We want to build a spinal massage robot: a six-axis arm on its own cabinet that stands beside a treatment couch and works along the patient's back. The buyers are rehabilitation hospitals, which purchase by public tender. They're short of therapists, and one person should be able to look after several couches. Count on 200 machines a year. It has to see where the back is and feel how hard it presses. The head must press with 150 N, and the machine must stop itself above 200 N. The tool flange carries 5 kg, head included, at 850 mm or more from the shoulder axis, and each joint should manage 180° a second. The flange has to be ISO 9409-1-50-4-M6, since the tender asks for other tools later.

Cabinet and feet get 1.0 x 0.9 m of floor, the controls sit no higher than 800 mm, and the whole thing stays under 170 kg. The couch leaves 100 mm free above the floor along its side. Power is an ordinary 230 V socket, 1.8 kW at most. It mustn't tip, whatever the arm does. There will be oil and disinfectant about, so the arm needs IP54. If the power goes, the head may sink by 30 mm at most, and staff must be able to raise it off the patient without mains. The patient needs a way to stop it too.

The tenders also score repair on site: hospital technicians should be able to change a joint's electronics with the arm standing, and they want few kinds of spares. We're a small robot builder with a machine shop and a handful of fitters. Tooling that only makes sense for thousands of pieces is out, and joints have to go together by hand.

## Design

**What the arm has to carry**

1. *Pressing.* With the arm level and the head pointing down, the head's axis lies 912 mm from the shoulder (430 + 368.5 + 113.5). 150 N there asks 137 N m of J2, even before the arm's own weight helps. J3 sees 150 × 0.482 = 72 N m and J4 150 × 0.1135 = 17 N m.
2. *Carrying.* 5 kg at the flange, at full stretch, gives 5 × 9.81 × 0.954 = 47 N m. With the arm itself I estimate 130 N m at J2. This sets the large joint.

**Two joint sizes, not one or six**

3. J1 to J3 share a 114 mm module, J4 to J6 an 81 mm one, so a hospital stocks two sets of spares. One size throughout would be simpler still. But a large joint weighs about 4.4 kg against 1.7 kg, and three of them at the wrist add 8.1 × 9.81 × 0.84 = 67 N m at J2. That makes 197 N m, above its rating.
4. Each housing is a T: output at one end, lid at the other, side port for the neighbouring link. Links are 430 and 368.5 mm. Reach to the flange is 430 + 368.5 + √(113.5² + 107²) = 954 mm.

**Torque through a hollow joint**

5. Gearing is strain wave, 100:1, with a frameless motor round a hollow shaft. At 50:1 the motor would need 140 / (50 × 0.8) = 3.5 N m, twice what the chosen one gives.

| | J1–J3 | J4–J6 |
|---|---|---|
| Motor | 550 W, 1.75 N m | 120 W, 0.39 N m |
| Rated (× 100 × 0.8) | 140 N m | 31 N m |
| Peak | 200 N m | 54 N m, J6 held to 34 |
| Gear, momentary | 369 N m | 108 N m |
| Output bearing, crossed roller | 60 x 90 x 13 | 40 x 65 x 10 |

180°/s is 3000 rpm at the motor. Back EMF is then 0.11 × 314 = 35 V, below the 48 V bus.

6. The output bearing takes the tilting loads and keeps them off the gear. The gear cup is screwed and dowelled to a 7075 output shaft. Screw friction holds about 216 N m on a large joint, only 8% above the 200 N m peak, so the screws' tension has to be proved. The dowels are there for a crash, and bring it to 472 N m.
7. The upper arm is a 6061 tube, 80 mm outside and 72 mm inside. 200 N m stresses it to 200 000 × 40 / 691 000 = 12 MPa.

**Holding the head when the power goes**

8. A spring-applied disc brake would hold without settling, but needs a coil and armature round the hollow shaft. I use a pin that drops between the six spokes of a star. Star and clutch take 8.5 mm of length behind the large stator, and the solenoid stands beside the shaft.
9. The price is settling, at most 60° / 100 = 0.6° per joint. With levers to the head's tip of 1107, 677, 309 and 287 mm for J2 to J5, that adds up to 25 mm, before any slip of the clutches as they catch the arm. J2 drops 0.6° under 130 N m, and its clutch has 186 - 130 = 56 N m left to stop it: it slips 0.6 × 130 / 56 = 1.4°, or 27 mm more, less what gear friction takes. So the star needs twelve spokes, which halve both, to 26 mm in all. With a firmer spring alone, the clutch would have to hold about 430 N m, more than the gear's 369.
10. The star sits between bronze friction washers under a 250 N wave spring. It slips at 2 × 0.2 × 250 × 0.0186 × 100 = 186 N m: above the loaded arm, below the gear's momentary rating. The small one slips at 41 N m.
11. Stop button, patient's switch, more than 200 N at the sensor, or mains failure: the drives first unload the head, then a timed relay cuts power within a second, and the pins drop at rest. A 48 V buffer battery feeds the same bus. To rescue a patient, staff release the stop, press start and hold the lift button.

**A head that sees, feels and rolls**

12. Under the flange sit the camera bracket, a 500 N six-axis force sensor, and a 74 mm head with a 50.8 mm phenolic ball. The ball rolls over the cloth in any direction, where a fixed tip would drag it, and runs in PTFE, which needs no grease near the patient. With a rigid head, the force control alone would limit a hard contact. So a 10 N/mm spring in the hollow barrel, preloaded to 150 N, backs the ball's seat: the ball gives way before 200 N, which it reaches after 5 mm. Another 3 mm are left for the arm to stop in; whether they are enough is to be tested, and decides how fast the head may approach.
13. The harness runs inside the arm. The camera's 6 mm and the sensor's 4.5 mm leads do not fit the wrist's 7 mm bore beside the harness, so they go outside in an 18 mm conduit on four saddles. To keep camera, bracket and conduit holder clear of the housings, the controller holds J4 within -90° to 60°, J5 within -100° to 0° and J6 within -45° to 90°.

**Not tipping beside a couch**

14. I estimate 385 N m of tipping when J2 reverses the loaded arm at peak torque. The centre of gravity lies about 90 mm behind J1, so feet 330 mm ahead of J1 and 490 mm behind it hold 1420 × 0.42 = 596 N m forward and 1420 × 0.40 = 568 backward. Sideways they stand 400 mm out, and hold 568 too. Front feet under the cabinet's face, 95 mm ahead, would lose 1420 N × 0.235 m = 334 N m and fail. Rear feet 390 mm behind would hold 1420 × 0.30 = 426 N m, and 11% over an estimated load is too little. One bright cover of 3 mm aluminium spans both rear toes, so that there is one visible step instead of two obstacles. People can still trip over its 83 mm; a slope down to the floor would pass the 0.9 m, so the buyer must be asked whether the 1.0 m may run this way.
15. So the 20 mm steel floor plate has toes that reach under the couch, with their top 80 mm above the floor. At about 67 kg it is also the ballast. Four posts carry a 12 mm plate for the arm; the hood carries none of the arm's load.
16. A split collar covers the gap round the arm's foot. It is split so that it can be fitted to the assembled arm, whose side port would not pass through a ring.

**How the pieces are made at 200 machines a year**

- Housings and elbow: sand-cast A356, then machined. The housings' bores narrow from both ends to a web, so every seat can be reached.
- Shafts, flanges, rings, plates, links and head: turned, then drilled or milled.
- Lids: moulded ABS, drafted along one pull. Bands: moulded silicone. Gaskets: cut foam.
- Brake stars, friction washers, frame plates, toe cover and hood: laser cut; the hood's skins are rolled, the toe cover is folded.
- Saddles and lead guards: printed PA12, with no tooling.
- Bought: motors, gears, bearings, seals, solenoids, encoders, sensor, camera, head spring, controller, supplies, battery.

**Order of assembly and service**

1. Weld and coat frame and hood; fit feet and electrics; lower the hood; screw the toe cover onto the rear toes.
2. Bond the stator into the housing. Push the rotor in from the front, then fit clutch and rear bearing from behind.
3. From the front: gear with output shaft, output bearing, clamp ring with seal, output flange.
4. From behind: rear plate with brake and read head, encoder rings, thermal pad, board.
5. Join the links with radial screws, threading the leads and clicking their contacts into the plugs. Roll the bands over the screws and close the lids.
6. Bolt down the arm and collar, add head and conduit (the nose's thread catches against 30 N of the spring), plug in through the service opening, fit the cover.

For service, three screws free a lid, and the drive board lies directly beneath on three posts.

**Check against the brief**

| Target | Verdict |
|---|---|
| 200 a year | not shown yet: the processes suit it, but the hours for 1200 joints and the cost of moulds for 600 lids of each size have to be worked out |
| Press 150 N | met: 137 of 140 N m at J2 |
| Stop above 200 N | provided; to be tested |
| See the back | camera fitted; to be tested |
| 5 kg at full stretch | to be tested: 130 of 140 N m at J2 on estimate |
| Reach 850 mm | met, 954 mm |
| 180°/s | met per joint |
| ISO 9409-1-50-4-M6 | met: four M6 on 50 mm, spigot 63, recess 31.5, dowel 6 mm |
| Floor 1.0 x 0.9 m | met, 900 x 900 mm |
| Controls under 800 mm | met, 716 mm at the stop button |
| Under 170 kg | met on estimate, 145.1 kg; to be weighed |
| 100 mm under the couch | met, 80 mm |
| 230 V, 1.8 kW | met only if the 1500 W supply is at least 83% efficient (1500 / 1800); its data sheet must show it |
| No tipping | to be tested: 568 N m against 385 on estimate |
| IP54 arm | to be tested, once the lid screws have sealing washers and the EPDM gaskets give way to a foam that oil does not swell |
| Sinks 30 mm at most | missed on paper: 25 mm of settling, plus about 27 mm of clutch slip at J2; to be tested with a star of twelve spokes, 26 mm on paper |
| Raise without mains | provided; to be tested |
| Patient's stop | met, hand switch |
| Electronics changed on site | met, with the caveat below |
| Few spares | met, two joint sizes |
| One person, several couches | open: the machine stops by itself, but still needs a lamp or call that fetches staff |
| Joints assembled by hand | to be tried: the front plate guides the rotor in against the magnets' pull |

Weak spots, the first still open:

- J2 has little steady reserve at full stretch. The arm must be weighed before release; if J2 then needs over 140 N m, the links must get lighter or the motor stronger.
- The controller shares 1400 W, so the joints cannot all work at full power together.
- Camera and conduit cost wrist travel.
- To change a board, the technician must release the shaft leads' contacts from their plugs, because the leads pass through the board.
- A worn gear or motor means parting the joint.
- Contact lighter than 150 N depends on the force control, since the preloaded spring does not yield below that.

design.py (build123d, millimetres) builds the pieces and their assembly, and ends with product, the parts list, where each made piece names the folder of its shop programs. Its other words: bodies: what moves as one, the first standing still; joins: how the copies of a body hold; joints: a tree, each at 0 in the pose drawn; stops: copies that meet at the end of a range; couples: gears, screws, belts and cables; springs: their two ends; cables: drawn only; order: each copy with the way it comes from, and how far; show: about six seconds of the product at work; yearly: how many are made in a year; spec: the ratings, loads, sizes and flows of such a product; drives: what moves each axis; tools: tool points with their payload; tolerances: datums, sizes and fits that matter, by piece. Part 1 of 4:

FILE: design.py
import math
from collections import defaultdict, namedtuple
from functools import cache
from types import SimpleNamespace as Sizes

from build123d import *


# ---------------------------------------------------------------- the arm
POSE = (0, 58, -94.5, 51, -90, 0)  # J1 to J6, from the arm stretched straight up
# The bare arm's travel each way from there. The conduit's bight on the deck pays out for all of J1,
# and the controller keeps J2 off the collar and the deck
LIMITS = (270, 175, 175, 175, 270, 270)
# While this head is fitted, the controller holds the wrist between these angles. Camera, bracket and conduit holder then stay
# 25 mm clear of the housings and the forearm in every combination, and the conduit's loop has slack
HEAD_LIMITS = {4: (-90, 60), 5: (-100, 0), 6: (-45, 90)}
SHOULDER_HEIGHT = 120  # mounting face to J2
UPPER_ARM, FOREARM = 430, 368.5
UPPER_R, UPPER_BORE = 40, 72
FORE_R, FORE_BORE = 28.5, 49
ELBOW_DROP, ELBOW_NECK = 70, 85  # the forearm's axis from J3's seam; where the bend ends
ELBOW_SPIGOT, ELBOW_LAP, ELBOW_WALL = 49.5, 30, 5.5
# The bend's sections: (x, z) on its inner side, (x, z) on its outer side
ELBOW_ROWS = [((56, -20), (-52, -38)), ((58, -29), (-32, -70)), ((63, -36), (2, -91)), ((72, -40), (43, -98))]

# Joint modules. Z runs from the middle of the seam band to the lid, X out of the side port.
Clip = namedtuple("Clip", "seat groove t back lug land")  # DIN 471 on a shaft; in a bore an inverted ring in a DIN 472 groove
LARGE = Sizes(
    name="Large", radius=57, length=147, port_z=72, port_x=72, seam_z=122, band=14, band_t=2,
    lid_r=56, lid_recess=88, lid_step=72, post_r=49, post_screw=3, lid_post=15,
    spigot=98, socket=9, coupling=(5, 14), dowel=(4, 10), dowel_r=42.5,
    flange_pocket=62, pocket_z=1, seal=(70, 78, 5), output_pcd=48, output_screw=(5, 20), shoulder=(67, 3), tube=(18, 15),
    bearing=(60, 90, 13), bearing_z=13.5, race=74, clamp=107, clamp_pcd=98, clamp_count=12, bearing_screw=(3, 12),  # RB 6013
    gear=25, spline=(85, 10), spline_pcd=75, spline_count=16, spline_screw=(4, 20), plate_rim=3, web=(60, 7),
    cup=(63, 24), cup_boss=(20, 40), cup_pcd=30, cup_count=8, cup_screw=(6, 12), cup_dowel_pcd=34,  # the faces of a CSG-25 cup
    ball=(30, 42, 7), ball_name="6806", stator=(88, 54, 20), rotor_seat=38, steady=(17, 23, 4), steady_name="6703",
    wave_clip=Clip(29, 27.6, 1.5, 3.4, 4.8, 2.6), star_clip=Clip(32, 30.3, 1.5, 3.6, 5.2, 1.5), bore_clip=Clip(42, 44.5, 1.75, 4.1, 4.1, 3.2),
    clutch=Sizes(d=42, t=0.6, waves=4, free=6.5, newtons=250), spoke=5, rear_bore=106, relief=10, pin_r=31, ring_r=20, bite=28,
    port_pocket=(22, 52), side_pocket=(36, 44, 16, 42), window=(17, 109, 14), way_x=54, lead=2.6, phase_lead=2.4,
    watts=550, rated=140, peak=200, momentary=369,
    grams=Sizes(outer=170, inner=130, spline=190, cup=65, wave=130, stator=620, rotor=180, ball=24, steady=4, pad=4))
SMALL = Sizes(
    name="Small", radius=40.5, length=120.5, port_z=62.5, port_x=51, seam_z=98.5, band=10, band_t=1.8,
    lid_r=39.5, lid_recess=60, lid_step=48, post_r=34, post_screw=2.5, lid_post=10,
    spigot=68, socket=7, coupling=(3, 10), dowel=(3, 8), dowel_r=29.5,
    flange_pocket=42, pocket_z=-2, seal=(50, 58, 4), output_pcd=32, output_screw=(3, 16), shoulder=(47, 2.5), tube=(10, 7),
    bearing=(40, 65, 10), bearing_z=11, race=52, clamp=77.5, clamp_pcd=71, clamp_count=8, bearing_screw=(2.5, 10),  # RB 4010
    gear=17, spline=(60, 6.5), spline_pcd=54, spline_count=12, spline_screw=(3, 14), plate_rim=2.5, web=(41, 5.5),
    cup=(44, 20), cup_boss=(10, 27.2), cup_pcd=19, cup_count=6, cup_screw=(5, 10), cup_dowel_pcd=21.5,  # the faces of a CSF-17 cup
    ball=(17, 26, 5), ball_name="6803", stator=(62, 36, 12), rotor_seat=24, steady=(9, 14, 4.5), steady_name="679",
    wave_clip=Clip(16, 15.2, 1, 2.2, 3.7, 2), star_clip=Clip(19, 18, 1.2, 2.5, 3.9, 2), bore_clip=Clip(26, 27.2, 1.2, 2.8, 2.8, 2),
    clutch=Sizes(d=26, t=0.4, waves=3, free=6.5, newtons=90), spoke=4, rear_bore=74, relief=8, pin_r=22.5, ring_r=12.5, bite=20,
    port_pocket=(15, 37), side_pocket=(25, 28, 10, 30), window=(12, 88, 10), way_x=38, lead=2, phase_lead=1.6,
    watts=120, rated=31, peak=54, momentary=108,
    grams=Sizes(outer=95, inner=65, spline=60, cup=28, wave=40, stator=200, rotor=50, ball=7, steady=2, pad=2))
RATIO = 100
SEAM_TILT = 9  # the lid's seam rises toward the port
COUPLING_COUNT, OUTPUT_COUNT = 8, 8
GAP, LEAD_IN, SLIP, PILOT, PRESS, GLUE = 0.5, 0.5, 0.04, 0.02, 0.02, 0.05  # clearances are on the diameter
LID_WALL, LID_DIP, GASKET, GASKET_GAP = 2.5, 2.2, 3, 2  # the foam gasket is squeezed by a third
LID_FILLET = LID_WALL / 2  # in the lid's inside corners
BAND_STRETCH = 0.02
PILOT_H, CUP_BOSS, CLIP_PLAY = 2, 3, 0.1
CUP_DOWEL_PLAY, DOWEL_POSITION = 0.1, 0.02  # of the dowels in the cup, and the zone of their holes in the output shaft
CLAMP_GAP, HUB_GAP = 0.2, 0.3  # under clamp ring and output flange, so that they press on rings that may be 0.1 narrow
REAR_PLATE, REAR_RIM, BOARD_POST, BOARD_T = 8, 3, 15, 1.6
STAR_T, STAR_DROP, STAR_TEETH, SHIM, SHIM_FLAT, WAVE_SQUEEZE = 2, 4.5, 6, 0.5, 0.8, 0.3
PIN_D, PIN_COLLAR, PIN_STUD, PIN_RELIEF, PIN_STROKE = 4, (8, 1.5), (3, 6.5), 2, 3
PIN_BUSH, CUSHION = (5.5, 6), Sizes(d=12, squeeze=0.3, sway=1)  # the pin's bush, the rubber ring round it, and the pin's room to give
SOLENOID, SOLENOID_EARS, PLUNGER, STEM, KNOB = (13, 19), 19, (5.8, 10.5), 2, (6, 1.5)
POLE = Sizes(tip=3.4, long=3.3)  # the cone of plunger and pole, which pulls over the whole stroke
SPRING = Sizes(wire=0.4, outer=7.6, coils=3, fitted=6.5, free=10)  # 0.8 N on the pin, 1.5 N when lifted
RING_H, RING_PITCH, HEAD_EARS = 3, 4, 17  # encoder rings and read head
POST_ANGLES, BRAKE_ANGLE, HEAD_ANGLE, BITE_ANGLE = (0, 120, 240), 180, 300, 42
END_TURNS, WAVE_FLAT = 3, 0.8
PHASE_ANGLES, GUARD = (40, 45, 50), Sizes(start=34, end=66, screw=60, wall=1.2, play=0.2)  # where the motor leads rise, and their guard
GROMMET = Sizes(slot=(12, 8), lip=1, long=7, mouth=4, squeeze=0.2)  # in the board and in the window
# On each rear plate a pedestal rises under the board's power stage, and takes its heat through a soft pad to the housing
LARGE.pedestal, SMALL.pedestal = Sizes(inner=22, start=85, end=145, pad="Thermal pad"), Sizes(inner=14.5, start=85, end=140, pad="Small thermal pad")
THERMAL_PAD = Sizes(t=2, squeezed=1.5, margin=0.5)
# Drive board, at the small size; the large one is spread out
BOARD_R, BOARD_BITE = 36.5, (35, 14)
# Its keyed sockets: the middle of the mouth, the way it faces, the leads' height and pitch
Socket, PEG_D = namedtuple("Socket", "x y facing high pitch peg", defaults=(2.2, 1.25, 0)), 3
LARGE.sockets = {"port power": Socket(36, -3, 90, 7, 5.7, 8.6), "shaft power": Socket(0, -24, 90, 7, 5.7, 8.6), "port CAN": Socket(19, 15, 0),
                 "shaft CAN": Socket(13, 4, 180), "motor": Socket(23.2, 33, 0, 3, 3.5), "brake": Socket(-38, -17, 90), "encoder": Socket(19, -33, 300),
                 "wrist": Socket(-14, -9, 30, 4, 3.96)}
SMALL.sockets = {"port power": Socket(25.5, 4.5, 90, 4, 3.96), "shaft power": Socket(-1.5, -17, 90, 4, 3.96), "port CAN": Socket(12.5, 12, 0),
                 "shaft CAN": Socket(8.5, 2, 180), "motor": Socket(14.3, 25, 0, 3, 3, 4.7), "brake": Socket(-27, -11.5, 90), "encoder": Socket(13.3, -23, 300),
                 "tool": Socket(-8, -6, 30)}
# The two harnesses. A core lies at (u, v) in the bundle, and at a pin and a row of its plugs; the signal cores lie together
Core, SIGNAL_CORE, SIGNAL_HOLE = namedtuple("Core", "finish d u v plug pin row", defaults=(0,)), 0.8, 1.8
LARGE.harness = Sizes(name="Heavy", signal=(2.8, 0), power=[Core(finish, LARGE.lead, u, 1.5 * side, "power", side / 2, row)
                                                            for finish, u, row in (("red PVC", -2.5, -0.5), ("black PVC", 0.4, 0.5)) for side in (-1, 1)])
SMALL.harness = Sizes(name="Light", signal=(0, -1.4), power=[Core(finish, SMALL.lead, -1.2 * side, 0.7, "power", side / 2)
                                                             for finish, side in (("red PVC", 1), ("black PVC", -1))])
HEAVY, LIGHT = LARGE.harness, SMALL.harness

for j in (LARGE, SMALL):  # the stack of a module, from the output back
    j.mouth, j.rim, j.seat_r = j.band / 2 + GAP, j.band / 2 - GAP, j.radius - j.band_t
    j.port_r = j.radius - 1
    j.seal_z, j.hub_z = j.bearing_z - GAP - j.seal[2], j.bearing_z - PILOT_H
    j.clamp_z, j.recess_z = j.hub_z + CLAMP_GAP, j.hub_z - HUB_GAP
    j.shoulder_z = j.bearing_z + j.bearing[2]
    j.cup_z = j.shoulder_z + j.shoulder[1]
    j.spline_z = j.cup_z + j.cup[1]
    j.wave_z, j.front_z = j.spline_z + GAP, j.spline_z + j.spline[1]
    j.ball_z, j.web_z = j.front_z + 1, j.front_z + j.plate_rim
    j.lock_z = j.ball_z + j.ball[2]
    j.stator_z = j.web_z + j.web[1] + END_TURNS + 1
    j.spring_z = j.stator_z + j.stator[2]
    j.star_z = j.spring_z + END_TURNS + 1
    j.clip_z = j.star_z + STAR_T + SHIM
    j.rear_z = j.star_z + STAR_DROP
    j.deck_z = j.rear_z + REAR_PLATE
    j.rear_ball_z, j.ring_z = j.deck_z - j.ball[2], j.deck_z + GAP
    j.rotor_end, j.tube_end = j.ring_z + RING_H, j.ring_z + RING_PITCH + RING_H
    j.steady_z = j.rotor_end - j.steady[2]
    j.board_z = j.rear_z + REAR_RIM + BOARD_POST
    j.deck_r, j.plate_top = j.post_r - j.relief / 2, j.board_z - THERMAL_PAD.squeezed
    j.boss_z = j.board_z + BOARD_T + j.lid_post
    j.floor_x = j.port_x - j.socket
    j.phase_r = j.stator[0] / 2 - j.phase_lead / 2 - 0.7
    j.spread = (j.rear_bore / 2 - GAP) / BOARD_R

# ---------------------------------------------------------------- foot and collar
FOOT_D, FOOT_FLANGE, FOOT_PCD, FOOT_WAY = 158, 12, 132, 40
FOOT_BOLTS = (72.5, 107.5, 252.5, 287.5)
COLLAR_R, COLLAR_LOW, COLLAR_TOP, COLLAR_SLIT = 90, 2.3, 46, 0.8
LUG_END, LUG_HALF, LUG_R, LUG_SCREW = 131, 35, 22, (112, 27.5)
COLLAR_SEAT, LUG_SEAT = 30, 14  # where the screw heads bear

# ---------------------------------------------------------------- the tool, down from J6's seam band
FLANGE_FACE = -44.5  # ISO 9409-1-50-4-M6
ISO_SPIGOT, ISO_PCD, ISO_RECESS, ISO_DOWEL = 63, 50, 31.5, 6
FLANGE_STEP, FLANGE_ROOM, TOOL_SOCKET = -17, 36, (150, -26)  # room and socket (angle, z)
BRACKET = (-50.5, -41)
BRACKET_WALL = Sizes(x=(34, 40), half=26, top=-20)
CAMERA = Sizes(size=(54, 95, 45), y=-2, z=-32.5, socket=(-42, -30), screws=(-16, 16), screw_z=-30,
               cap=1.5, lid_screws=(-40, -20, 20, 40), lid_screw_z=18, foot_screw_x=7, pad=(33, 85, 1.5), pad_x=34)
HOLDER = Sizes(x=-14, t=14, y=58, foot=22, eye_z=7, plug=(52, -13), screws=(52, 64))
HEAD_R, SENSOR_TOP, SENSOR_GROOVE, SENSOR_FACE = 37, -55.5, (-73.5, -71.5), -81
SENSOR_BLOCK, SENSOR_PCD, SENSOR_SEAT = -125, 44, -70  # the cable block's angle
ADAPTER_FACE, BARREL_TOP, BARREL_END, CONE_TOP, NOSE_END, NOSE_R = -90, -95, -138, -163, -205, 28.5
HEAD_THREAD, HEAD_PITCH, HEAD_GRIP, BARREL_BORE = 64, 1.5, 12, 56
NOTCH_ANGLE, SET_SCREW = -143, (-135, -174.5)
BALL_D, BALL_Z, BALL_PLAY, SEAT_END = 50.8, -199, 0.25, -188

# ---------------------------------------------------------------- conduit
CONDUIT_D, SADDLE_W, TIE, TIE_PITCH = 18, 16, (4, 1.2), 7  # the conduit is corrugated, and drawn smooth
SADDLE = Sizes(foot=16, wall=3, hinge=1, slit=0.8, ear=(8.8, 19), screw_y=15, screw=(3, 12))
# The two saddles at the elbow stand so far apart sideways that the conduit bends on 3.5 diameters or more with J3 folded right in
UPPER_SADDLES = Sizes(r=UPPER_R, out=60, at=((70, 35), (224, 48)), heads=(-62, -85))  # (along the link, angle)
FORE_SADDLES = Sizes(r=FORE_R, out=50, at=((99, -4), (250, 28)), heads=(-150, -170))

# ---------------------------------------------------------------- cabinet
DECK, FLOOR = 700, 60  # heights
HALF_LENGTH, FRONT, REAR, SHEET = 450, -95, 305, 2
MIDDLE = (FRONT + REAR) / 2
LEFT_R, RIGHT_R, VENT_SEAM = 40, 60, 383
VENTS = Sizes(count=21, pitch=18.6, width=6, bottom=520)
COVER = Sizes(t=8, top=696, step=(-203, -158), low=636, bend=20, bottom=84, right=440)
COVER_SCREWS = ((-403, 651), (-403, 115), (403, 115), (403, 595))
OPENING, OPENING_Z = (740, 460), 355
TRIM = 2
PANEL = Sizes(x=(-410, -185), y=(-93, 41), t=1.5)
STOP_BUTTON, START_BUTTON, STOP_FLUTES = (-235, -8), (-235, -57), 8
LIFT_BUTTON, LIFT_COLLAR = (-370, 26), 8  # on the control panel, and how high its guard stands
HAND_SWITCH, CORD_GLAND, BATTERY_SWITCH = (300, 520), (300, 300), (-290, 330)  # on the rear wall (x, z)
SCREEN = Sizes(at=(-335, -32), size=(120, 76))
PLATE_T, ARM_PLATE, POST, POST_WALL = 12, 300, 40, 4
FLOOR_T = 20
SHELF = FLOOR + FLOOR_T
POSTS = [(x, MIDDLE + y) for x in (-120, 120) for y in (-165, 165)]
# The feet stand on toes of the floor plate, which reach under the couch. The machine's weight holds 596 N m forward and 568 backward,
# against 385 when J2 starts or stops the loaded arm with its peak torque
TOES = Sizes(x=(-400, 400), y=(-330, 490), width=80)
# One cover spans both rear toes; the gap to the rear wall clears the heads of the hood's screws
TOE_COVER = Sizes(t=3, gap=5, low=20, screws=(350, 440))
TOE_PLACES = [Pos(x, y, SHELF) for x in TOES.x for y in TOE_COVER.screws]
FEET = [(x, y) for x in TOES.x for y in TOES.y]
HOOD_SCREWS, HOOD_HOLE, HOOD_PLAY = (-320, 0, 320), 6.5, 1
GLAND, INLET = (180, 65), (-290, 230)
EARTHS, HOOD_EARTH = ((-175, 265), (-160, 190)), (-225, 230)  # on the floor plate (x, y) and on the rear wall (x, z)
# Electrics on the floor plate: middle (x, y) and size
UNITS = {"Power supply": ((-270, MIDDLE), (127, 278, 83)), "Controller": ((0, MIDDLE), (180, 128, 47)),
         "Computer": ((270, 30), (180, 130, 55)), "Logic supply": ((270, 200), (160, 97, 30)), "Buffer battery": ((0, 240), (150, 100, 90))}
ARM_THREAD, ARM_PLUG = (23, 1), (28, 55)  # M23
MOUNT = DECK - SHEET  # the arm plate's top

# ---------------------------------------------------------------- screw sizes
PITCH = {2: 0.4, 2.5: 0.45, 3: 0.5, 4: 0.7, 5: 0.8, 6: 1, 8: 1.25, 12: 1.75}
CLEAR = {2: 2.4, 2.5: 2.9, 3: 3.4, 4: 4.5, 5: 5.5, 6: 6.6, 8: 9}
CAP_HEAD = {2: 3.8, 2.5: 4.5, 3: 5.5, 4: 7, 5: 8.5, 6: 10, 8: 13}
KEY = {2: 1.5, 2.5: 2, 3: 2.5, 4: 3, 5: 4, 6: 5, 8: 6}
UP, DOWN = (Align.CENTER, Align.CENTER, Align.MIN), (Align.CENTER, Align.CENTER, Align.MAX)
FLIP = Rot(180, 0, 0)

# A hole enters at its place and runs against that place's Z; a tapped one has its thread's length
Drilling = namedtuple("Drilling", "at d depth thread sink ream pitch", defaults=(0, 0, False, 0))


def polar(r, angle):
    return r * math.cos(math.radians(angle)), r * math.sin(math.radians(angle))


def circle_of(pcd, count, z, start=0, down=False):
    return [Pos(*polar(pcd / 2, start + 360 * k / count), z) * (FLIP if down else Pos()) for k in range(count)]


def radial(r, angle, z):
    return Rot(0, 0, angle) * Pos(r, 0, z) * Rot(0, 90, 0)


def tapped(at, d, thread, depth=None, pitch=None):
    pitch = pitch or PITCH[d]
    return Drilling(at, d, depth or round(thread + 3 * pitch, 1), thread, pitch=pitch)


def sunk(at, d, depth):
    return Drilling(at, CLEAR[d], depth, sink=round(2.24 * d + 0.1, 2))


def drill(holes):
    """Sinks the holes into the part that is being built."""
    for h in holes:
        with Locations(h.at):
            Cylinder((h.d - h.pitch) / 2, h.depth, align=DOWN, mode=Mode.SUBTRACT)
            if h.thread:
                Cylinder(h.d / 2, h.thread, align=DOWN, mode=Mode.SUBTRACT)
            if h.sink:
                with Locations((0, 0, 0.2)):
                    Cone(h.d / 4, h.sink / 2 + 0.2, h.sink / 2 + 0.2 - h.d / 4, rotation=(0, 0, 40), align=DOWN, mode=Mode.SUBTRACT)


def corners(points):
    """Works out the corners of an outline of (r, z) or (r, z, c): c above 0 is a chamfer, below 0 a radius.
    Gives (r, z, radius of the arc that ends there), the radius above 0 where the outline turns left."""
    out = []
    for k, (r, z, *c) in enumerate(points):
        if not c:
            out.append((r, z, 0))
            continue
        here = Vector(r, z)
        back, ahead = ((Vector(*points[n % len(points)][:2]) - here).normalized() for n in (k - 1, k + 1))
        reach = c[0] if c[0] > 0 else -c[0] / math.tan(math.radians(back.get_angle(ahead)) / 2)
        a, b = here + back * reach, here + ahead * reach
        out += [(a.X, a.Y, 0), (b.X, b.Y, 0 if c[0] > 0 else math.copysign(c[0], -back.cross(ahead).Z))]
    return out


def outline(points, plane=Plane.XZ):
    """A sketch of a closed outline."""
    nodes = corners(points)
    with BuildSketch(plane) as sketch:
        with BuildLine():
            for a, b in zip(nodes[-1:] + nodes, nodes):
                if math.dist(a[:2], b[:2]) > 1e-6:
                    RadiusArc(a[:2], b[:2], -b[2]) if b[2] else Line(a[:2], b[:2])
        make_face()
    return sketch.sketch


def section(profile):
    """The half section of a turned piece from its (outside, inside) profiles, which both run up Z."""
    outside, inside = profile
    return outline(outside + (inside or [(0, outside[0][1]), (0, outside[-1][1])])[::-1])


def turned(profile, holes=()):
    with BuildPart() as part:
        revolve(section(profile), Axis.Z)
        drill(holes)
    return part.part


def ring(bore, d, z0, z1, c=0):
    edge = (c,) if c else ()
    return [(d / 2, z0, *edge), (d / 2, z1, *edge)], [(bore / 2, z0, *edge), (bore / 2, z1, *edge)]


# ================================================================ couplings: a spigot in a socket, under a seam band
def coupling_places(j, r):
    return [radial(r, 360 * (k + 0.5) / COUPLING_COUNT, 0) for k in range(COUPLING_COUNT)]


def socket_holes(j, at=Pos()):
    """The countersunk holes round a socket, and the slip hole for the dowel in its floor"""
    wall = j.seat_r - j.spigot / 2
    return [*(sunk(at * p, j.coupling[0], wall + 1.5) for p in coupling_places(j, j.seat_r)),
            Drilling(at * Pos(j.dowel_r, 0, -j.socket), j.dowel[0] + 0.05, j.dowel[1] / 2, ream=True)]


def spigot_holes(j, at=Pos(), through=None):
    """The tapped holes round a spigot, and the dowel's seat in its face"""
    d, length = j.coupling
    thread = round(length - (j.seat_r - j.spigot / 2) + 1.6 * PITCH[d], 1)
    return [*(tapped(at * p, d, thread, through) for p in coupling_places(j, j.spigot / 2)),
            Drilling(at * Pos(j.dowel_r, 0, -j.socket) * FLIP, j.dowel[0] - 0.01, j.dowel[1] / 2 + 1, ream=True)]


def port_of(j):
    return Pos(j.port_x, 0, j.port_z) * Rot(0, 90, 0)


def seam_of(j, lift=0):
    return Plane(Pos(0, 0, j.seam_z) * Rot(0, -SEAM_TILT, 0) * Pos(0, 0, lift))


def band(j):
    outside, inside = ring(round(2 * j.seat_r * (1 - BAND_STRETCH), 1), 2 * j.radius + 0.4, -j.band / 2, j.band / 2)
    return turned(([(*p, -0.6) for p in outside], inside))


# ================================================================ joint module
def housing_bore(j):
    """From the mouth back: clamp ring, output bearing, circular spline, web, stator, rear plate.
    The spline's long seat also guides the rotor into the stator"""
    clamp, bearing, spline, web, stator, rear = (d / 2 for d in (j.clamp + GAP, j.bearing[1], j.spline[0], j.web[0], j.stator[0], j.rear_bore))
    back = j.web_z + j.web[1]
    return [(clamp, j.mouth), (clamp, j.clamp_z), (bearing, j.clamp_z, LEAD_IN), (bearing, j.shoulder_z), (spline, j.shoulder_z, 0.3),
            (spline, j.web_z), (web, j.web_z), (web, back), (spline, back), (spline, j.stator_z),
            (stator, j.stator_z), (stator, j.rear_z, LEAD_IN), (rear, j.rear_z), (rear, j.length)]


def clamp_places(j, z):
    return circle_of(j.clamp_pcd, j.clamp_count, z, 180 / j.clamp_count, down=True)


def spline_places(j, z):
    return circle_of(j.spline_pcd, j.spline_count, z, 180 / j.spline_count, down=True)


def thread_for(screw, grip):
    """The thread that a screw (d, length) needs behind so much grip."""
    return round(screw[1] - grip + 1.6 * PITCH[screw[0]], 1)


def housing_holes(j):
    """Tapped holes along the axis: for the clamp ring, the circular spline, and the posts and lead guard"""
    return ([tapped(p, j.bearing_screw[0], thread_for(j.bearing_screw, j.clamp_z - j.mouth)) for p in clamp_places(j, j.clamp_z)],
            [tapped(p, j.spline_screw[0], j.web[1] + 1.5, j.web[1] + 2.5) for p in spline_places(j, j.web_z)],
            [tapped(Pos(*polar(j.post_r, a), j.rear_z), j.post_screw, 6) for a in (*POST_ANGLES, GUARD.screw)])


def post_reliefs(j):
    """Room in the wall for a nut driver"""
    return [Drilling(Pos(*polar(j.post_r, a), j.length), j.relief, j.length - j.rear_z) for a in POST_ANGLES]


@cache
def housing_skin(j_name):
    """The T of barrel and port, as cast, with a blend in its crease."""
    j = LARGE if j_name == "Large" else SMALL
    with BuildPart() as part:
        Cylinder(j.radius, j.length, align=UP, rotation=(0, 0, 180))
        with Locations(Pos(0, 0, j.port_z) * Rot(0, 90, 0)):
            Cylinder(j.port_r, j.port_x + j.band, align=UP)
        fillet(part.edges().filter_by(GeomType.BSPLINE), 3)
    return part.part


def port_pockets(j):
    """The cored pockets under the port's socket: room for the harness, its way to the window, and two that leave ribs"""
    y, z, window = j.window
    pocket_y, pocket_length, pocket_width, pocket_x = j.side_pocket
    with BuildSketch() as room:
        Circle(j.port_pocket[0])
    with BuildSketch() as lane:
        SlotCenterPoint((y / 2, (z - j.port_z) / 2), (y, z - j.port_z), window + 1)
    with BuildSketch() as ribs:
        with Locations((-pocket_y, 0), (pocket_y, 0)):
            SlotOverall(pocket_length, pocket_width, rotation=90)
    with BuildPart() as part:
        for shape, floor in ((ribs, pocket_x), (room, j.port_pocket[1]), (lane, j.way_x)):
            extrude(Plane.YZ.offset(floor) * Pos(0, j.port_z) * shape.sketch, j.port_x - floor)
            if shape is not lane:
                fillet(part.edges().filter_by_position(Axis.X, floor - 0.01, floor + 0.01).filter_by(Plane.YZ), 2.5)
    return part.part


def window_hole(j):
    y, z, window = j.window
    return Drilling(Pos(j.way_x, y, z) * Rot(0, 90, 0), window, j.way_x - j.rear_bore / 3)


def housing(j):
    port = port_of(j)
    with BuildPart() as part:
        add(housing_skin(j.name))
        split(bisect_by=Plane.XY.offset(j.mouth))
        split(bisect_by=seam_of(j), keep=Keep.BOTTOM)
        split(bisect_by=Plane.YZ.offset(j.port_x + j.rim), keep=Keep.BOTTOM)
        revolve(section((housing_bore(j), None)), Axis.Z, mode=Mode.SUBTRACT)
        with Locations(port):  # band seat and socket
            add(turned(ring(2 * j.seat_r, 2 * j.radius + 2, -j.band / 2, j.band)), mode=Mode.SUBTRACT)
            add(turned((socket_bore(j), None)), mode=Mode.SUBTRACT)
        add(port_pockets(j), mode=Mode.SUBTRACT)
        drill([window_hole(j), *post_reliefs(j), *socket_holes(j, port), *sum(housing_holes(j), [])])
    return part.part


def socket_bore(j):
    return [(j.spigot / 2, -j.socket), (j.spigot / 2, j.rim - LEAD_IN), (j.spigot / 2 + LEAD_IN, j.rim)]


def lid_top(j, down=0):
    """The lid's face from its recess to the middle; down gives the hidden side of the wall."""
    z, r, step = j.length - down, j.lid_recess / 2 + down / 2, j.lid_step / 2 - down / 2
    return [(r, z), (r - LID_DIP / 2, z - LID_DIP), (step + 0.6, z - LID_DIP), (step, z - LID_DIP + 0.6), (0, z - LID_DIP + 0.6)]


def lid_screw_room(j):
    """Where the three screws lie in the lid."""
    with BuildPart() as part:
        with PolarLocations(j.post_r, len(POST_ANGLES)):
            with Locations((0, 0, j.boss_z)):
                Cylinder(CLEAR[j.post_screw] / 2, LID_WALL, align=UP)
            with Locations((0, 0, j.boss_z + LID_WALL)):
                Cone(CAP_HEAD[j.post_screw] / 2 + 0.2, CAP_HEAD[j.post_screw] / 2 + 0.4, 10, align=UP)
    return part.part


def lid_solid(j):
    low = j.seam_z - 12
    with BuildPart() as part:
        revolve(outline([(0, low), (j.radius + 0.1, low), (j.lid_r, j.length, -1.5), *lid_top(j)]), Axis.Z)
        split(bisect_by=seam_of(j, GASKET_GAP))
        add(lid_screw_room(j), mode=Mode.SUBTRACT)
    return part.part


def lid(j):
    low, boss, (dip, *middle) = j.seam_z - 12, CAP_HEAD[j.post_screw] + 3.6, lid_top(j, LID_WALL)
    with BuildPart() as room:
        revolve(outline([(0, low), (j.radius + 0.1 - LID_WALL, low), (j.lid_r - LID_WALL, j.length - LID_WALL, -LID_FILLET),
                         (*dip, -LID_FILLET), *middle]), Axis.Z)
        with BuildSketch(Plane.XY.offset(j.length)):
            with PolarLocations(j.post_r + 5, len(POST_ANGLES)):
                SlotCenterToCenter(10, boss + 0.5)
        extrude(amount=j.length - j.boss_z, dir=(0, 0, -1), taper=1.5, mode=Mode.SUBTRACT)
    with BuildPart() as part:
        add(lid_solid(j))
        add(room.part, mode=Mode.SUBTRACT)
    return part.part


def gasket_radii(j):
    """Half axes of the gasket's outer and inner edge."""
    return [(r / math.cos(math.radians(SEAM_TILT)), r) for r in (j.radius - 0.2, j.rear_bore / 2)]


def gasket(j):
    outer, inner = gasket_radii(j)
    with BuildPart() as part:
        with BuildSketch():
            Ellipse(*outer)
            Ellipse(*inner, mode=Mode.SUBTRACT)
        extrude(amount=GASKET)
    return part.part


def flange_profile(j):
    """Its hub is the seal's land, fits over the output shaft and presses the bearing's inner ring against the shaft's shoulder"""
    spigot, land, recess, bore = (j.spigot - SLIP) / 2, j.seal[0] / 2, j.bearing[0] / 2, j.tube[1] / 2 + 2
    return ([(spigot, -j.socket, LEAD_IN), (spigot, j.rim, 0.3), (land, j.rim), (land, j.bearing_z, LEAD_IN)],
            [(j.flange_pocket / 2, -j.socket, 1), (j.flange_pocket / 2, j.pocket_z), (bore, j.pocket_z, LEAD_IN), (bore, j.recess_z),
             (recess, j.recess_z), (recess, j.bearing_z, 0.3)])


def output_places(j, z):
    return circle_of(j.output_pcd, OUTPUT_COUNT, z, down=True)


def hub_dowel_places(j, z):
    """Two dowels clock the flange on the output shaft, and share the torque with the clamped inner ring"""
    return [Pos(*polar(j.output_pcd / 2, 360 * (k + 0.5) / OUTPUT_COUNT), z) for k in (0, 3)]


def flange_holes(j):
    return spigot_holes(j) + [Drilling(p, CLEAR[j.output_screw[0]], j.recess_z - j.pocket_z + 0.5) for p in output_places(j, j.pocket_z)]


def flange_dowel_holes(j):
    return [Drilling(p, j.dowel[0] + 0.05, j.dowel[1] / 2, ream=True) for p in hub_dowel_places(j, j.recess_z)]


def output_shaft_profile(j):
    """Hub in the output bearing, face and pilot for the cup, seat for the steady bearing and the encoder ring"""
    hub, shoulder, pilot, tube, seat = (d / 2 for d in (j.bearing[0] - PILOT, j.shoulder[0], j.cup_boss[0] - PILOT, j.tube[0] - 0.05, j.steady[0] - SLIP))
    top, step_z = j.cup_z + CUP_BOSS - GAP, j.steady_z - 1
    return ([(hub, j.hub_z, LEAD_IN), (hub, j.shoulder_z), (shoulder, j.shoulder_z), (shoulder, j.cup_z, 0.3), (pilot, j.cup_z), (pilot, top),
             (tube, top + GAP), (tube, step_z, 0.2), (seat, step_z), (seat, j.tube_end, 0.3)],
            [(j.tube[1] / 2, j.hub_z, 1), (j.tube[1] / 2, j.tube_end)])


def cup_places(j, z):
    return circle_of(j.cup_pcd, j.cup_count, z, 180 / j.cup_count)


def cup_dowel_places(j, z):
    """A dowel stands in every second gap between the cup's screws (class 12.9), whose heads keep it in. Friction and dowels hold
    216 + 256 N m on a large joint and 75 + 68 on a small one, more than the gear's momentary rating"""
    return circle_of(j.cup_dowel_pcd, j.cup_count // 2, z)


def cup_tolerances(j):
    """The pilot alone centres the cup, and is the datum of the dowel holes. The cup's holes leave the dowels room for the position
    of both patterns; the screws' friction holds the drive's peak, so the dowels bear only in a crash"""
    pilot, holes = [(j.cup_boss[0] - PILOT) / 2, 0, j.cup_z + 1], cup_dowel_places(j, j.cup_z - 2)
    return {"general": "ISO 2768-mK", "datums": [[j.cup_boss[1] / 2 + 1, 0, j.cup_z], pilot],
            "features": [{"at": pilot, "size": "h6", "position": DOWEL_POSITION},
                         *({"at": listed(p.position), "size": "H7", "position": DOWEL_POSITION} for p in holes)]}


def output_shaft_holes(j):
    """From the front for the flange, from behind for the cup"""
    d, length = j.dowel
    return ([*(tapped(p, j.output_screw[0], thread_for(j.output_screw, j.hub_z - j.pocket_z)) for p in output_places(j, j.hub_z)),
             *(Drilling(p * FLIP, d - 0.01, length / 2 + 1, ream=True) for p in hub_dowel_places(j, j.hub_z))],
            [*(tapped(p, j.cup_screw[0], thread_for(j.cup_screw, CUP_BOSS)) for p in cup_places(j, j.cup_z)),
             *(Drilling(p, d - 0.01, length - CUP_BOSS + 0.2, ream=True) for p in cup_dowel_places(j, j.cup_z))])


def clamp_ring_profile(j):
    """It presses the output bearing's outer ring against the housing's shoulder, and carries the lip seal"""
    spigot, seat, back = (j.bearing[1] - SLIP) / 2, j.seal[1] / 2, j.clamp_z - CLAMP_GAP
    return ([(j.clamp / 2, j.mouth, 0.3), (j.clamp / 2, back), (spigot, back), (spigot, j.bearing_z, 0.3)],
            [(seat - 1.5, j.mouth), (seat - 1.5, j.seal_z), (seat, j.seal_z), (seat, j.bearing_z, LEAD_IN)])


def clamp_ring_holes(j):
    return [sunk(p, j.bearing_screw[0], j.clamp_z - j.mouth + 0.5) for p in clamp_places(j, j.mouth)]


def rotor_grooves(j):
    """(circlip, from, to) for the wave generator and the clutch; each circlip lies on the flank that its load pushes it to.
    The clutch's 250 N shear the short land behind its groove with under 2 MPa"""
    return ((j.wave_clip, j.wave_z - j.wave_clip.t, j.wave_z + CLIP_PLAY), (j.star_clip, j.clip_z - CLIP_PLAY, j.clip_z + j.star_clip.t))


def rotor_shaft_profile(j):
    """Seats for wave generator, front bearing, rotor, clutch, rear bearing and encoder ring, and inside for the steady bearing"""
    end, journal, star, rotor = (d / 2 for d in (j.wave_clip.seat + PRESS, j.ball[0] + PRESS / 2, j.star_clip.seat - SLIP, j.rotor_seat - GLUE))
    front, rear = ([(r, a), (clip.groove / 2, a), (clip.groove / 2, b), (r, b)] for r, (clip, a, b) in zip((end, star), rotor_grooves(j)))
    z0, z1, collar = front[0][1] - j.wave_clip.land, j.rotor_end, j.stator_z - 1.5
    bore, steady, seat = j.tube[0] / 2 + GAP, (j.steady[1] - PRESS / 2) / 2, (j.wave_clip.seat - SLIP) / 2
    return ([(end, z0, 0.4), *front, (end, j.ball_z + 0.2), (journal, j.ball_z + 0.2, 0.2), (journal, j.lock_z), (star, j.lock_z), (star, collar),
             (rotor + 1, collar, 0.3), (rotor + 1, j.stator_z, 0.3), (rotor, j.stator_z), (rotor, j.spring_z, 0.3), (star, j.spring_z), *rear,
             (star, j.rear_ball_z, 0.3), (journal, j.rear_ball_z), (journal, j.ring_z, 0.2), (seat, j.ring_z), (seat, z1, 0.3)],
            [(bore, z0, 0.3), (bore, j.steady_z - GAP), (steady - 0.8, j.steady_z - GAP), (steady - 0.8, j.steady_z), (steady, j.steady_z), (steady, z1, 0.2)])


def flat_x(j):
    """Where the flat lies that drives the wave generator"""
    return j.wave_clip.seat / 2 - WAVE_FLAT


def shim_flat_x(j):
    """Where the two flats lie that drive the friction washers"""
    return j.star_clip.seat / 2 - SHIM_FLAT


def rotor_shaft(j):
    with BuildPart() as part:
        revolve(section(rotor_shaft_profile(j)), Axis.Z)
        with Locations((flat_x(j) + 2, 0, j.front_z - GAP)):
            Box(4, j.ball[0], 2 * j.spline[1], align=DOWN, mode=Mode.SUBTRACT)
        with Locations((0, 0, j.star_z - 2)), PolarLocations(shim_flat_x(j) + 2, 2):
            Box(4, j.ball[0], 2 * REAR_PLATE, align=UP, mode=Mode.SUBTRACT)
    return part.part


def front_plate_profile(j):
    """It holds the rotor's fixed bearing between a lip and a circlip, against the gear's thrust either way"""
    rim, seat, clip = (j.spline[0] - PILOT) / 2, j.ball[1] / 2, j.bore_clip
    flank = j.lock_z + clip.t
    return ([(rim, j.front_z, 0.3), (rim, j.web_z, 0.3), (seat + 4, j.web_z), (seat + 4, flank + clip.land, 0.3)],
            [(seat - 1.5, j.front_z), (seat - 1.5, j.ball_z), (seat, j.ball_z), (seat, j.lock_z - CLIP_PLAY), (clip.groove / 2, j.lock_z - CLIP_PLAY),
             (clip.groove / 2, flank), (seat, flank), (seat, flank + clip.land, 0.3)])


def front_plate_holes(j):
    return [Drilling(p, CLEAR[j.spline_screw[0]], j.plate_rim + 0.5) for p in spline_places(j, j.front_z)]


def rear_plate_profile(j):
    """Its spigot centres it in the stator's seat; the rotor's rear bearing floats in it. The pedestal is turned as a full ring"""
    rim, spigot, seat, deck, low = (j.rear_bore - GAP) / 2, (j.stator[0] - PILOT) / 2, j.ball[1] / 2, j.deck_r, j.rear_z - PILOT_H
    pedestal = [(j.pedestal.inner, j.deck_z), (j.pedestal.inner, j.plate_top, 0.3)]
    return ([(spigot, low, 0.3), (spigot, j.rear_z), (rim, j.rear_z, 0.3), (rim, j.rear_z + REAR_RIM, 0.3), (deck, j.rear_z + REAR_RIM), (deck, j.plate_top, 0.3)],
            [(spigot - 2, low), (spigot - 2, j.rear_z), (seat, j.rear_z, LEAD_IN), (seat, j.deck_z), *pedestal])


def sector(r0, r1, z0, z1, start, end, mode=Mode.ADD):
    """Adds a part of a ring, from one angle to the other, to the part that is being built."""
    revolve(outline([(r0, z0), (r1, z0), (r1, z1), (r0, z1)], Plane.XZ.rotated((0, 0, start))), Axis.Z, (end - start) % 360, mode=mode)


def brake_place(j):
    return Rot(0, 0, BRAKE_ANGLE) * Pos(j.pin_r, 0, j.deck_z)


def head_place(j):
    return Rot(0, 0, HEAD_ANGLE) * Pos(j.ring_r + 4.5, 0, j.deck_z)


def ear_places(j):
    return [at * Pos(0, side * ears / 2) for at, ears in ((brake_place(j), SOLENOID_EARS), (head_place(j), HEAD_EARS)) for side in (-1, 1)]


def rear_plate_holes(j):
    return [*(Drilling(Pos(*polar(j.post_r, a), j.rear_z + REAR_RIM), CLEAR[j.post_screw], REAR_RIM + 0.5) for a in POST_ANGLES),
            *(tapped(p, 2, 5, REAR_PLATE + 0.5) for p in ear_places(j)), Drilling(brake_place(j), PIN_D + 2 * CUSHION.sway, REAR_PLATE + 1)]


def cushion_seat(j):
    return Drilling(brake_place(j) * Pos(0, 0, -REAR_PLATE) * FLIP, CUSHION.d, PIN_BUSH[1])


def rear_plate(j):
    with BuildPart() as part:
        revolve(section(rear_plate_profile(j)), Axis.Z)
        sector(j.pedestal.inner - GAP, j.deck_r + GAP, j.deck_z, j.board_z, j.pedestal.end, j.pedestal.start, Mode.SUBTRACT)
        with Locations((*polar(j.rear_bore / 2, BITE_ANGLE), j.deck_z)):  # the way up for harness and motor leads
            Cylinder(j.bite, REAR_PLATE + PILOT_H, align=DOWN, mode=Mode.SUBTRACT)
        drill([*rear_plate_holes(j), cushion_seat(j)])
    return part.part


def star_outline(j):
    """A light hub with short, tapered spokes"""
    root, tip, step = j.clutch.d / 2, j.pin_r + 1.5, 360 / STAR_TEETH
    wide, narrow = math.degrees(j.spoke / 2 / root), math.degrees(STAR_T / 2 / tip)
    return [p for a in (step * (k + 0.5) for k in range(STAR_TEETH)) for p in (
        (*polar(root, a - wide), -2), (*polar(tip, a - narrow), -0.5), (*polar(tip, a + narrow), -0.5), (*polar(root, a + wide), -2), (*polar(root, a + step / 2), -root / 2))]


def brake_star(j):
    with BuildPart() as part:
        extrude(outline(star_outline(j), Plane.XY), STAR_T, dir=(0, 0, 1))
        Cylinder(j.star_clip.seat / 2 + 0.1, STAR_T, align=UP, mode=Mode.SUBTRACT)
    return part.part


def friction_washer(j):
    """One lies on each side of the star, and turns with the rotor shaft on its flats"""
    with BuildSketch() as hole:
        Circle(j.star_clip.seat / 2 + 0.1)
        Rectangle(2 * shim_flat_x(j) + 0.2, j.clutch.d, mode=Mode.INTERSECT)
    with BuildPart() as part:
        Cylinder(j.clutch.d / 2, SHIM, align=UP)
        extrude(hole.sketch, SHIM, mode=Mode.SUBTRACT)
    return part.part


def pin_profile(stock=0):
    r, (collar, high), (stud, long) = (PIN_D - 0.05) / 2, PIN_COLLAR, PIN_STUD
    root = stud / 2 - 0.35
    return [(r + stock, -REAR_PLATE - STAR_DROP, 0.4 + stock), (r + stock, 0), (collar / 2, 0), (collar / 2, high),
            (root, high), (root, high + PIN_RELIEF), (stud / 2, high + PIN_RELIEF), (stud / 2, high + long, 0.35)], None


def make_brake_pin():
    return turned(pin_profile())


def make_brake_cushion():
    """Rubber of 90 Shore A, squeezed between the pin's bush and the rear plate. When the pin drops at 3000 rpm, it gives 1 mm and takes
    the star's own energy (0.27 J on a large joint) at 490 N, so that the spoke stays under 1100 MPa; the clutch then stops the rotor"""
    return turned(ring(PIN_BUSH[0] - CUSHION.squeeze, CUSHION.d + CUSHION.squeeze, 0, PIN_BUSH[1], LEAD_IN))


def make_brake_spring():
    return turned(ring(SPRING.outer - 2 * SPRING.wire, SPRING.outer, 0, SPRING.fitted))


def lead_guard(j):
    """The motor leads rise in its channel, between it and the stator's seat, and cannot reach the brake star"""
    bore, wall, inner = j.stator[0] / 2 - GUARD.play, j.rear_bore / 2 - GUARD.play, j.phase_r - j.phase_lead / 2 - GUARD.play
    low, top, face = j.spring_z + END_TURNS + GAP, j.rear_z + REAR_RIM, inner - GUARD.wall
    first, last = PHASE_ANGLES[0] - 2, PHASE_ANGLES[-1] + 2
    with BuildPart() as part:
        revolve(outline([(face, low), (bore, low, LEAD_IN), (bore, j.rear_z), (wall, j.rear_z), (wall, top), (face, top)], Plane.XZ.rotated((0, 0, GUARD.start))),
                Axis.Z, GUARD.end - GUARD.start)
        revolve(outline([(inner, low), (bore, low), (bore, top), (inner, top)], Plane.XZ.rotated((0, 0, first))), Axis.Z, last - first, mode=Mode.SUBTRACT)
        drill([Drilling(guard_screw_place(j), CLEAR[j.post_screw], REAR_RIM)])
    return part.part


def guard_screw_place(j):
    return Pos(*polar(j.post_r, GUARD.screw), j.rear_z + REAR_RIM)


def board_sketch(j):
    r = BOARD_R * j.spread
    with BuildSketch() as sketch:
        Circle(r)
        with Locations(polar(r, BOARD_BITE[0])):  # harness and motor leads
            Circle(BOARD_BITE[1] * j.spread, mode=Mode.SUBTRACT)
        with Locations(polar(r, HEAD_ANGLE)):  # encoder lead
            Circle(4 * j.spread, mode=Mode.SUBTRACT)
        with Locations(polar(j.pin_r + 15, BRAKE_ANGLE)):  # solenoid
            SlotCenterToCenter(30, SOLENOID[0] + 1.5, mode=Mode.SUBTRACT)
        SlotOverall(*GROMMET.slot, rotation=90, mode=Mode.SUBTRACT)
    return sketch.sketch


def board(j):
    with BuildPart() as part:
        extrude(board_sketch(j), BOARD_T)
        drill([Drilling(Pos(*polar(j.post_r, a), BOARD_T), j.post_screw + 0.2, BOARD_T) for a in POST_ANGLES])
        drill([Drilling(Pos(s.x, s.y, BOARD_T) * Pos(*polar(-s.peg, s.facing)), PEG_D, BOARD_T) for s in j.sockets.values() if s.peg])
    return part.part


# ---------------------------------------------------------------- what is bought for a module
def outer_ring(j):
    return turned(ring(j.race + 0.2, j.bearing[1], j.bearing_z, j.shoulder_z, 0.6))


def inner_ring(j):
    return turned(ring(j.bearing[0], j.race, j.bearing_z, j.shoulder_z, 0.6))


def lip_seal(j):
    (lip, rim, width), z = j.seal, j.seal_z
    return turned(([(rim / 2, z), (rim / 2, z + width)],
                   [(lip / 2 + 1, z), (lip / 2, z + width - 1), (lip / 2 + 1, z + width - 0.5), (lip / 2 + 2, z + 1.2), (rim / 2 - 1.5, z + 1.2), (rim / 2 - 1.5, z + width)]))


def circular_spline(j):
    return turned(ring(j.cup[0] + 0.2, j.spline[0] - PILOT, j.spline_z, j.front_z, 0.4),
                  [Drilling(p, CLEAR[j.spline_screw[0]], j.spline[1]) for p in spline_places(j, j.spline_z)])


def flexspline(j):
    (bore, boss), r, wall = (d / 2 for d in j.cup_boss), j.cup[0] / 2, 0.6
    floor, top, end = j.cup_z + 1, j.cup_z + CUP_BOSS, j.front_z - GAP
    return turned(([(boss, j.cup_z), (boss, floor), (r, floor), (r, end)],
                   [(bore, j.cup_z, 0.3), (bore, top), (boss, top), (boss, floor + wall), (r - wall, floor + wall), (r - wall, end)]),
                  [*(Drilling(p, CLEAR[j.cup_screw[0]], CUP_BOSS) for p in cup_places(j, top)), *(Drilling(p, j.dowel[0] + CUP_DOWEL_PLAY, CUP_BOSS) for p in cup_dowel_places(j, top))])

def wave_generator(j):
    """The solid-hub kind; its hub bears on the front bearing's inner ring."""
    bore, r, hub, high = j.wave_clip.seat / 2, j.cup[0] / 2 - 0.7, j.star_clip.seat / 2, j.front_z - 1
    with BuildPart() as part:
        revolve(section(([(r, j.wave_z, 0.3), (r, high, 0.3), (hub, high), (hub, j.ball_z)], [(bore, j.wave_z), (bore, j.ball_z, 0.3)])), Axis.Z)
        with Locations((flat_x(j) + SLIP / 2 + 1, 0, j.wave_z)):
            Box(2, j.ball[0], high - j.wave_z, align=UP)
    return part.part


def stator(j):
    d, bore, stack = j.stator
    with BuildPart() as part:
        revolve(section(ring(bore, d - GLUE, j.stator_z, j.stator_z + stack)), Axis.Z)
        with BuildSketch(Plane.XY.offset(j.stator_z - END_TURNS)):  # 18 coils
            with PolarLocations((bore + d) / 4 - 1, 18):
                Rectangle((d - bore) / 2 - 5, bore * 0.15)
        extrude(amount=stack + 2 * END_TURNS)
    return part.part


def rotor(j):
    r, stack = j.stator[1] / 2 - GAP, j.stator[2]
    with BuildPart() as part:
        with BuildSketch(Plane.XY.offset(j.stator_z)):
            Circle(r)
            Circle(j.rotor_seat / 2, mode=Mode.SUBTRACT)
            with PolarLocations(r, 16):  # between 16 magnets
                Rectangle(4, 1, mode=Mode.SUBTRACT)
        extrude(amount=stack)
    return part.part


def ball_ring(sizes, outer):  # the row of balls is a ridge on the inner ring
    bore, d, width = sizes
    race, middle = (bore + 0.32 * (d - bore)) / 2 + 0.1 * outer, width / 2
    track = [(race, 0), (race, middle - 1), (race + 1, middle), (race, middle + 1), (race, width)]
    outside, inside = ring(bore, d, 0, width, 0.3)
    return turned((outside, track) if outer else (track, inside))


def wave_washer(j):
    """A crest-to-crest wave spring, squeezed 3 mm, so that the stack's tolerances change its force by a tenth at most.
    With bronze on steel at 0.2 the star slips at 186 N m on a large joint and 41 on a small one; from 0.15 to 0.3 it still
    holds the loaded arm and stays under the gear's momentary rating."""
    bore, c, z0, z1, steps = j.star_clip.seat + 0.4, j.clutch, j.spring_z, j.star_z - SHIM, 16
    swing = (z1 - z0 + WAVE_SQUEEZE - c.t) / 2
    with BuildPart() as part:
        for half in (0, 180):
            for angle in (half + 180 * k / steps for k in range(steps + 1)):
                with BuildSketch(Plane.XZ.rotated((0, 0, angle))):
                    with Locations(((bore + c.d) / 4, (z0 + z1) / 2 + polar(swing, c.waves * angle)[0])):
                        Rectangle((c.d - bore) / 2, c.t)
            loft()
    return part.part


def circlip(clip):
    """On a shaft: its lugs point outward, away from the groove."""
    r = clip.groove / 2
    with BuildPart() as part:
        with BuildSketch():
            with Locations((-clip.back / 4, 0)):
                Circle(r + 0.75 * clip.back)
            with Locations((r + clip.lug / 2 - 0.5, 0)):
                RectangleRounded(clip.lug + 1, 2 * clip.lug + 1, 1)
            Circle(r + clip.lug + 1, mode=Mode.INTERSECT)
            Circle(r, mode=Mode.SUBTRACT)
            with Locations((r, 0)):
                Rectangle(3 * clip.lug, 1, mode=Mode.SUBTRACT)
            with Locations((r + clip.lug * 0.55, 0)), GridLocations(0, clip.lug + 1, 1, 2):
                Circle(clip.lug / 5, mode=Mode.SUBTRACT)
        extrude(amount=clip.t)
    return part.part


def bore_circlip(clip):
    """An inverted ring: its lugs lie in the groove, so that its round inner edge clears the rotor shaft and the bearing's inner ring"""
    r, gap = clip.groove / 2, 4 * (clip.groove - clip.seat)
    eye_r, eye_pitch = r - clip.lug / 2, gap + clip.lug
    with BuildPart() as part:
        with BuildSketch():
            with Locations((-clip.back / 4, 0)):
                Circle(r - clip.back / 4)
            with Locations((r, 0)):
                Rectangle(r, gap + 2 * clip.lug)
                Rectangle(r, gap, mode=Mode.SUBTRACT)
            Circle(r, mode=Mode.INTERSECT)
            Circle(r - clip.back, mode=Mode.SUBTRACT)
            with Locations((math.sqrt(eye_r ** 2 - (eye_pitch / 2) ** 2), 0)), GridLocations(0, eye_pitch, 1, 2):
                Circle(clip.lug / 5, mode=Mode.SUBTRACT)
        extrude(amount=clip.t)
    return part.part


def cable_bush(j):
    """It keeps the twisting leads off the edge of the hollow shaft."""
    r, z = (j.tube[1] - GLUE) / 2, j.tube_end
    return turned(([(r, z - 5, 0.2), (r, z), (r + 0.8, z), (r + 0.8, z + 1)], [(r - 0.5, z - 5), (r - 0.5, z + 1, -1)]))


def grips(harness, z):
    """A grommet's holes, drawn as wide as the leads stretch them."""
    return [Drilling(Pos(-v, u, z), d, 2 * GROMMET.long) for d, u, v in (*((c.d, c.u, c.v) for c in harness.power), (SIGNAL_HOLE, *harness.signal))]


def board_grommet(harness):
    """It grips each lead above the hollow shaft, and cannot turn in the board's slot: twist and weight end here, short of the plugs."""
    lip = GROMMET.lip
    with BuildPart() as part:
        for z, high, grow in ((-lip, lip, 2 * lip), (0, BOARD_T, GROMMET.squeeze), (BOARD_T, lip, 2 * lip)):
            with BuildSketch(Plane.XY.offset(z)):
                SlotOverall(*(v + grow for v in GROMMET.slot), rotation=90)
            extrude(amount=high)
        drill(grips(harness, BOARD_T + lip))
    return part.part


def window_grommet(j):
    """It grips each lead at the other end of the length that twists, and its wide mouth keeps them off the window's edge."""
    r, floor = j.window[2] / 2, -GROMMET.mouth
    body, flange = r + GROMMET.squeeze / 2, r + 0.4
    with BuildPart() as part:
        revolve(outline([(0, -GROMMET.long), (body, -GROMMET.long, LEAD_IN), (body, 0), (flange, 0), (flange, GAP), (r - GAP, GAP), (r - 2, floor), (0, floor)]), Axis.Z)
        drill(grips(j.harness, 0))
    return part.part


def thermal_pad(j):
    """It sticks to the pedestal by its adhesive side, and the board squeezes it by a quarter."""
    seat, pad = j.pedestal, THERMAL_PAD
    with BuildPart() as part:
        sector(seat.inner + pad.margin, j.deck_r - pad.margin, j.plate_top, j.plate_top + pad.t, seat.start, seat.end)
    return part.part


def make_pin_bush():  # ISO 3547
    return turned(ring(PIN_D, PIN_BUSH[0], 0, PIN_BUSH[1], 0.2))


def encoder_ring(j, output):
    """It is slid against its shoulder, the output's with its hub against the steady bearing, and held by a medium-strength retainer,
    which a puller parts"""
    z, bore = j.ring_z + RING_PITCH * output, j.steady[0] if output else j.wave_clip.seat
    with BuildPart() as part:
        revolve(section(ring(bore, 2 * j.ring_r, z, z + RING_H, 0.2)), Axis.Z)
        if output:
            revolve(section(ring(bore, bore + 1.6, j.rotor_end, z + 0.2)), Axis.Z)
    return part.part


def make_read_head():
    with BuildPart() as part:
        Box(8, HEAD_EARS + 5, 2, align=UP)
        Box(8, 12, RING_PITCH + RING_H + GAP, align=UP)
        drill([Drilling(Pos(0, side * HEAD_EARS / 2, 2), CLEAR[2], 2) for side in (-1, 1)])
    return part.part


def make_solenoid():
    (d, high), pole_z = SOLENOID, PIN_COLLAR[1] + PLUNGER[1] + PIN_STROKE
    with BuildPart() as part:
        with BuildSketch():
            RectangleRounded(d - 2, SOLENOID_EARS + 5, 2.5)
        extrude(amount=2)
        Cylinder(d / 2, high, align=UP)
        drill([Drilling(FLIP, PIN_COLLAR[0] + 2 * CUSHION.sway, PIN_COLLAR[1] + SPRING.fitted), Drilling(FLIP, PLUNGER[0] + 0.3, pole_z),
               Drilling(FLIP, POLE.tip, high),
               *(Drilling(Pos(0, side * SOLENOID_EARS / 2, 2), CLEAR[2], 2) for side in (-1, 1))])
        with Locations((0, 0, pole_z)):
            Cone(PLUNGER[0] / 2, POLE.tip / 2, POLE.long, align=UP, mode=Mode.SUBTRACT)
    return part.part


PLUNGER_THREAD = Drilling(Pos(0, 0, PIN_COLLAR[1]) * FLIP, PIN_STUD[0], PIN_STUD[1] + 2)


def make_plunger():
    """By the knob on its stem the pin is lifted by hand, once the lid is off."""
    r, low, top, knob = PLUNGER[0] / 2, PIN_COLLAR[1], PIN_COLLAR[1] + PLUNGER[1], SOLENOID[1] + 1
    return turned(([(r, low), (r, top), (POLE.tip / 2, top + POLE.long), (STEM / 2, top + POLE.long), (STEM / 2, knob),
                    (KNOB[0] / 2, knob), (KNOB[0] / 2, knob + KNOB[1], 0.3)], None), [PLUNGER_THREAD])


def standoff(d, length, stud):
    with BuildPart() as part:
        with BuildSketch():
            RegularPolygon((d + 2) / 2, 6, major_radius=False, rotation=30)
        extrude(amount=length)
        Cylinder(d / 2, stud, align=DOWN)
        drill([Drilling(Pos(0, 0, length), d, 7)])
    return part.part


def make_large_housing():
    return housing(LARGE)


def make_small_housing():
    return housing(SMALL)


def make_large_lid():
    return lid(LARGE)


def make_small_lid():
    return lid(SMALL)


def make_large_gasket():
    return gasket(LARGE)


def make_small_gasket():
    return gasket(SMALL)


def make_large_band():
    return band(LARGE)


def make_small_band():
    return band(SMALL)


def make_large_output_flange():
    return turned(flange_profile(LARGE), [*flange_holes(LARGE), *flange_dowel_holes(LARGE)])


def make_small_output_flange():
    return turned(flange_profile(SMALL), [*flange_holes(SMALL), *flange_dowel_holes(SMALL)])


def make_large_output_shaft():
    return turned(output_shaft_profile(LARGE), sum(output_shaft_holes(LARGE), []))


def make_small_output_shaft():
    return turned(output_shaft_profile(SMALL), sum(output_shaft_holes(SMALL), []))


def make_large_clamp_ring():
    return turned(clamp_ring_profile(LARGE), clamp_ring_holes(LARGE))


def make_small_clamp_ring():
    return turned(clamp_ring_profile(SMALL), clamp_ring_holes(SMALL))


def make_large_rotor_shaft():
    return rotor_shaft(LARGE)


def make_small_rotor_shaft():
    return rotor_shaft(SMALL)


def make_large_front_plate():
    return turned(front_plate_profile(LARGE), front_plate_holes(LARGE))


def make_small_front_plate():
    return turned(front_plate_profile(SMALL), front_plate_holes(SMALL))


def make_large_rear_plate():
    return rear_plate(LARGE)


def make_small_rear_plate():
    return rear_plate(SMALL)


def make_large_brake_star():
    return brake_star(LARGE)


def make_small_brake_star():
    return brake_star(SMALL)


def make_large_friction_washer():
    return friction_washer(LARGE)


def make_small_friction_washer():
    return friction_washer(SMALL)


def make_large_lead_guard():
    return lead_guard(LARGE)


def make_small_lead_guard():
    return lead_guard(SMALL)


def make_large_board():
    return board(LARGE)


def make_small_board():
    return board(SMALL)


# ================================================================ links
def link_collar(j, r, collar, root):
    """A link's end from its face: spigot, rounded collar, and the blend into a tube of radius r."""
    spigot, rim = (j.spigot - SLIP) / 2, j.port_r - GAP
    return [(spigot, -j.socket, LEAD_IN), (spigot, j.mouth), (rim, j.mouth, 0.3), (rim, collar, -j.band / 2), (r, root, -5)]


UPPER_SPAN = UPPER_ARM - 2 * LARGE.port_x  # from band to band
UPPER_FAR = Pos(0, 0, UPPER_SPAN) * FLIP
FORE_SPAN = FOREARM - SMALL.port_x  # J3's axis to the band
FORE_FAR = Pos(0, 0, FORE_SPAN) * Rot(0, 180, 0)
FORE_AXIS = Pos(0, 0, -ELBOW_DROP) * Rot(0, 90, 0)
FORE_SCREWS = [radial(FORE_R, 60 * k + 30, FORE_SADDLES.at[0][0]) for k in range(6)]  # under the ties


def upper_arm_profile():
    near = link_collar(LARGE, UPPER_R, 21, 29)
    return (near + [(r, UPPER_SPAN - z, *c) for r, z, *c in near[::-1]],
            [(UPPER_BORE / 2, -LARGE.socket, 1), (UPPER_BORE / 2, UPPER_SPAN + LARGE.socket, 1)])


def upper_arm_holes():
    wall = (LARGE.spigot - UPPER_BORE) / 2
    return spigot_holes(LARGE, through=wall + 1) + spigot_holes(LARGE, UPPER_FAR, wall + 1)


def make_upper_arm():
    return turned(upper_arm_profile(), upper_arm_holes())


def forearm_profile():
    far = [(r, FORE_SPAN - z, *c) for r, z, *c in link_collar(SMALL, FORE_R, 14, 21)[::-1]]
    lap = ELBOW_NECK + ELBOW_LAP + 1
    return ([(FORE_R, ELBOW_NECK, 0.3), *far],
            [(ELBOW_SPIGOT / 2, ELBOW_NECK, LEAD_IN), (ELBOW_SPIGOT / 2, lap), (FORE_BORE / 2, lap + 1), (FORE_BORE / 2, FORE_SPAN + SMALL.socket, 1)])


def forearm_holes():
    return spigot_holes(SMALL, FORE_FAR) + [sunk(p, 3, 5) for p in FORE_SCREWS]


def make_forearm():
    return turned(forearm_profile(), forearm_holes())
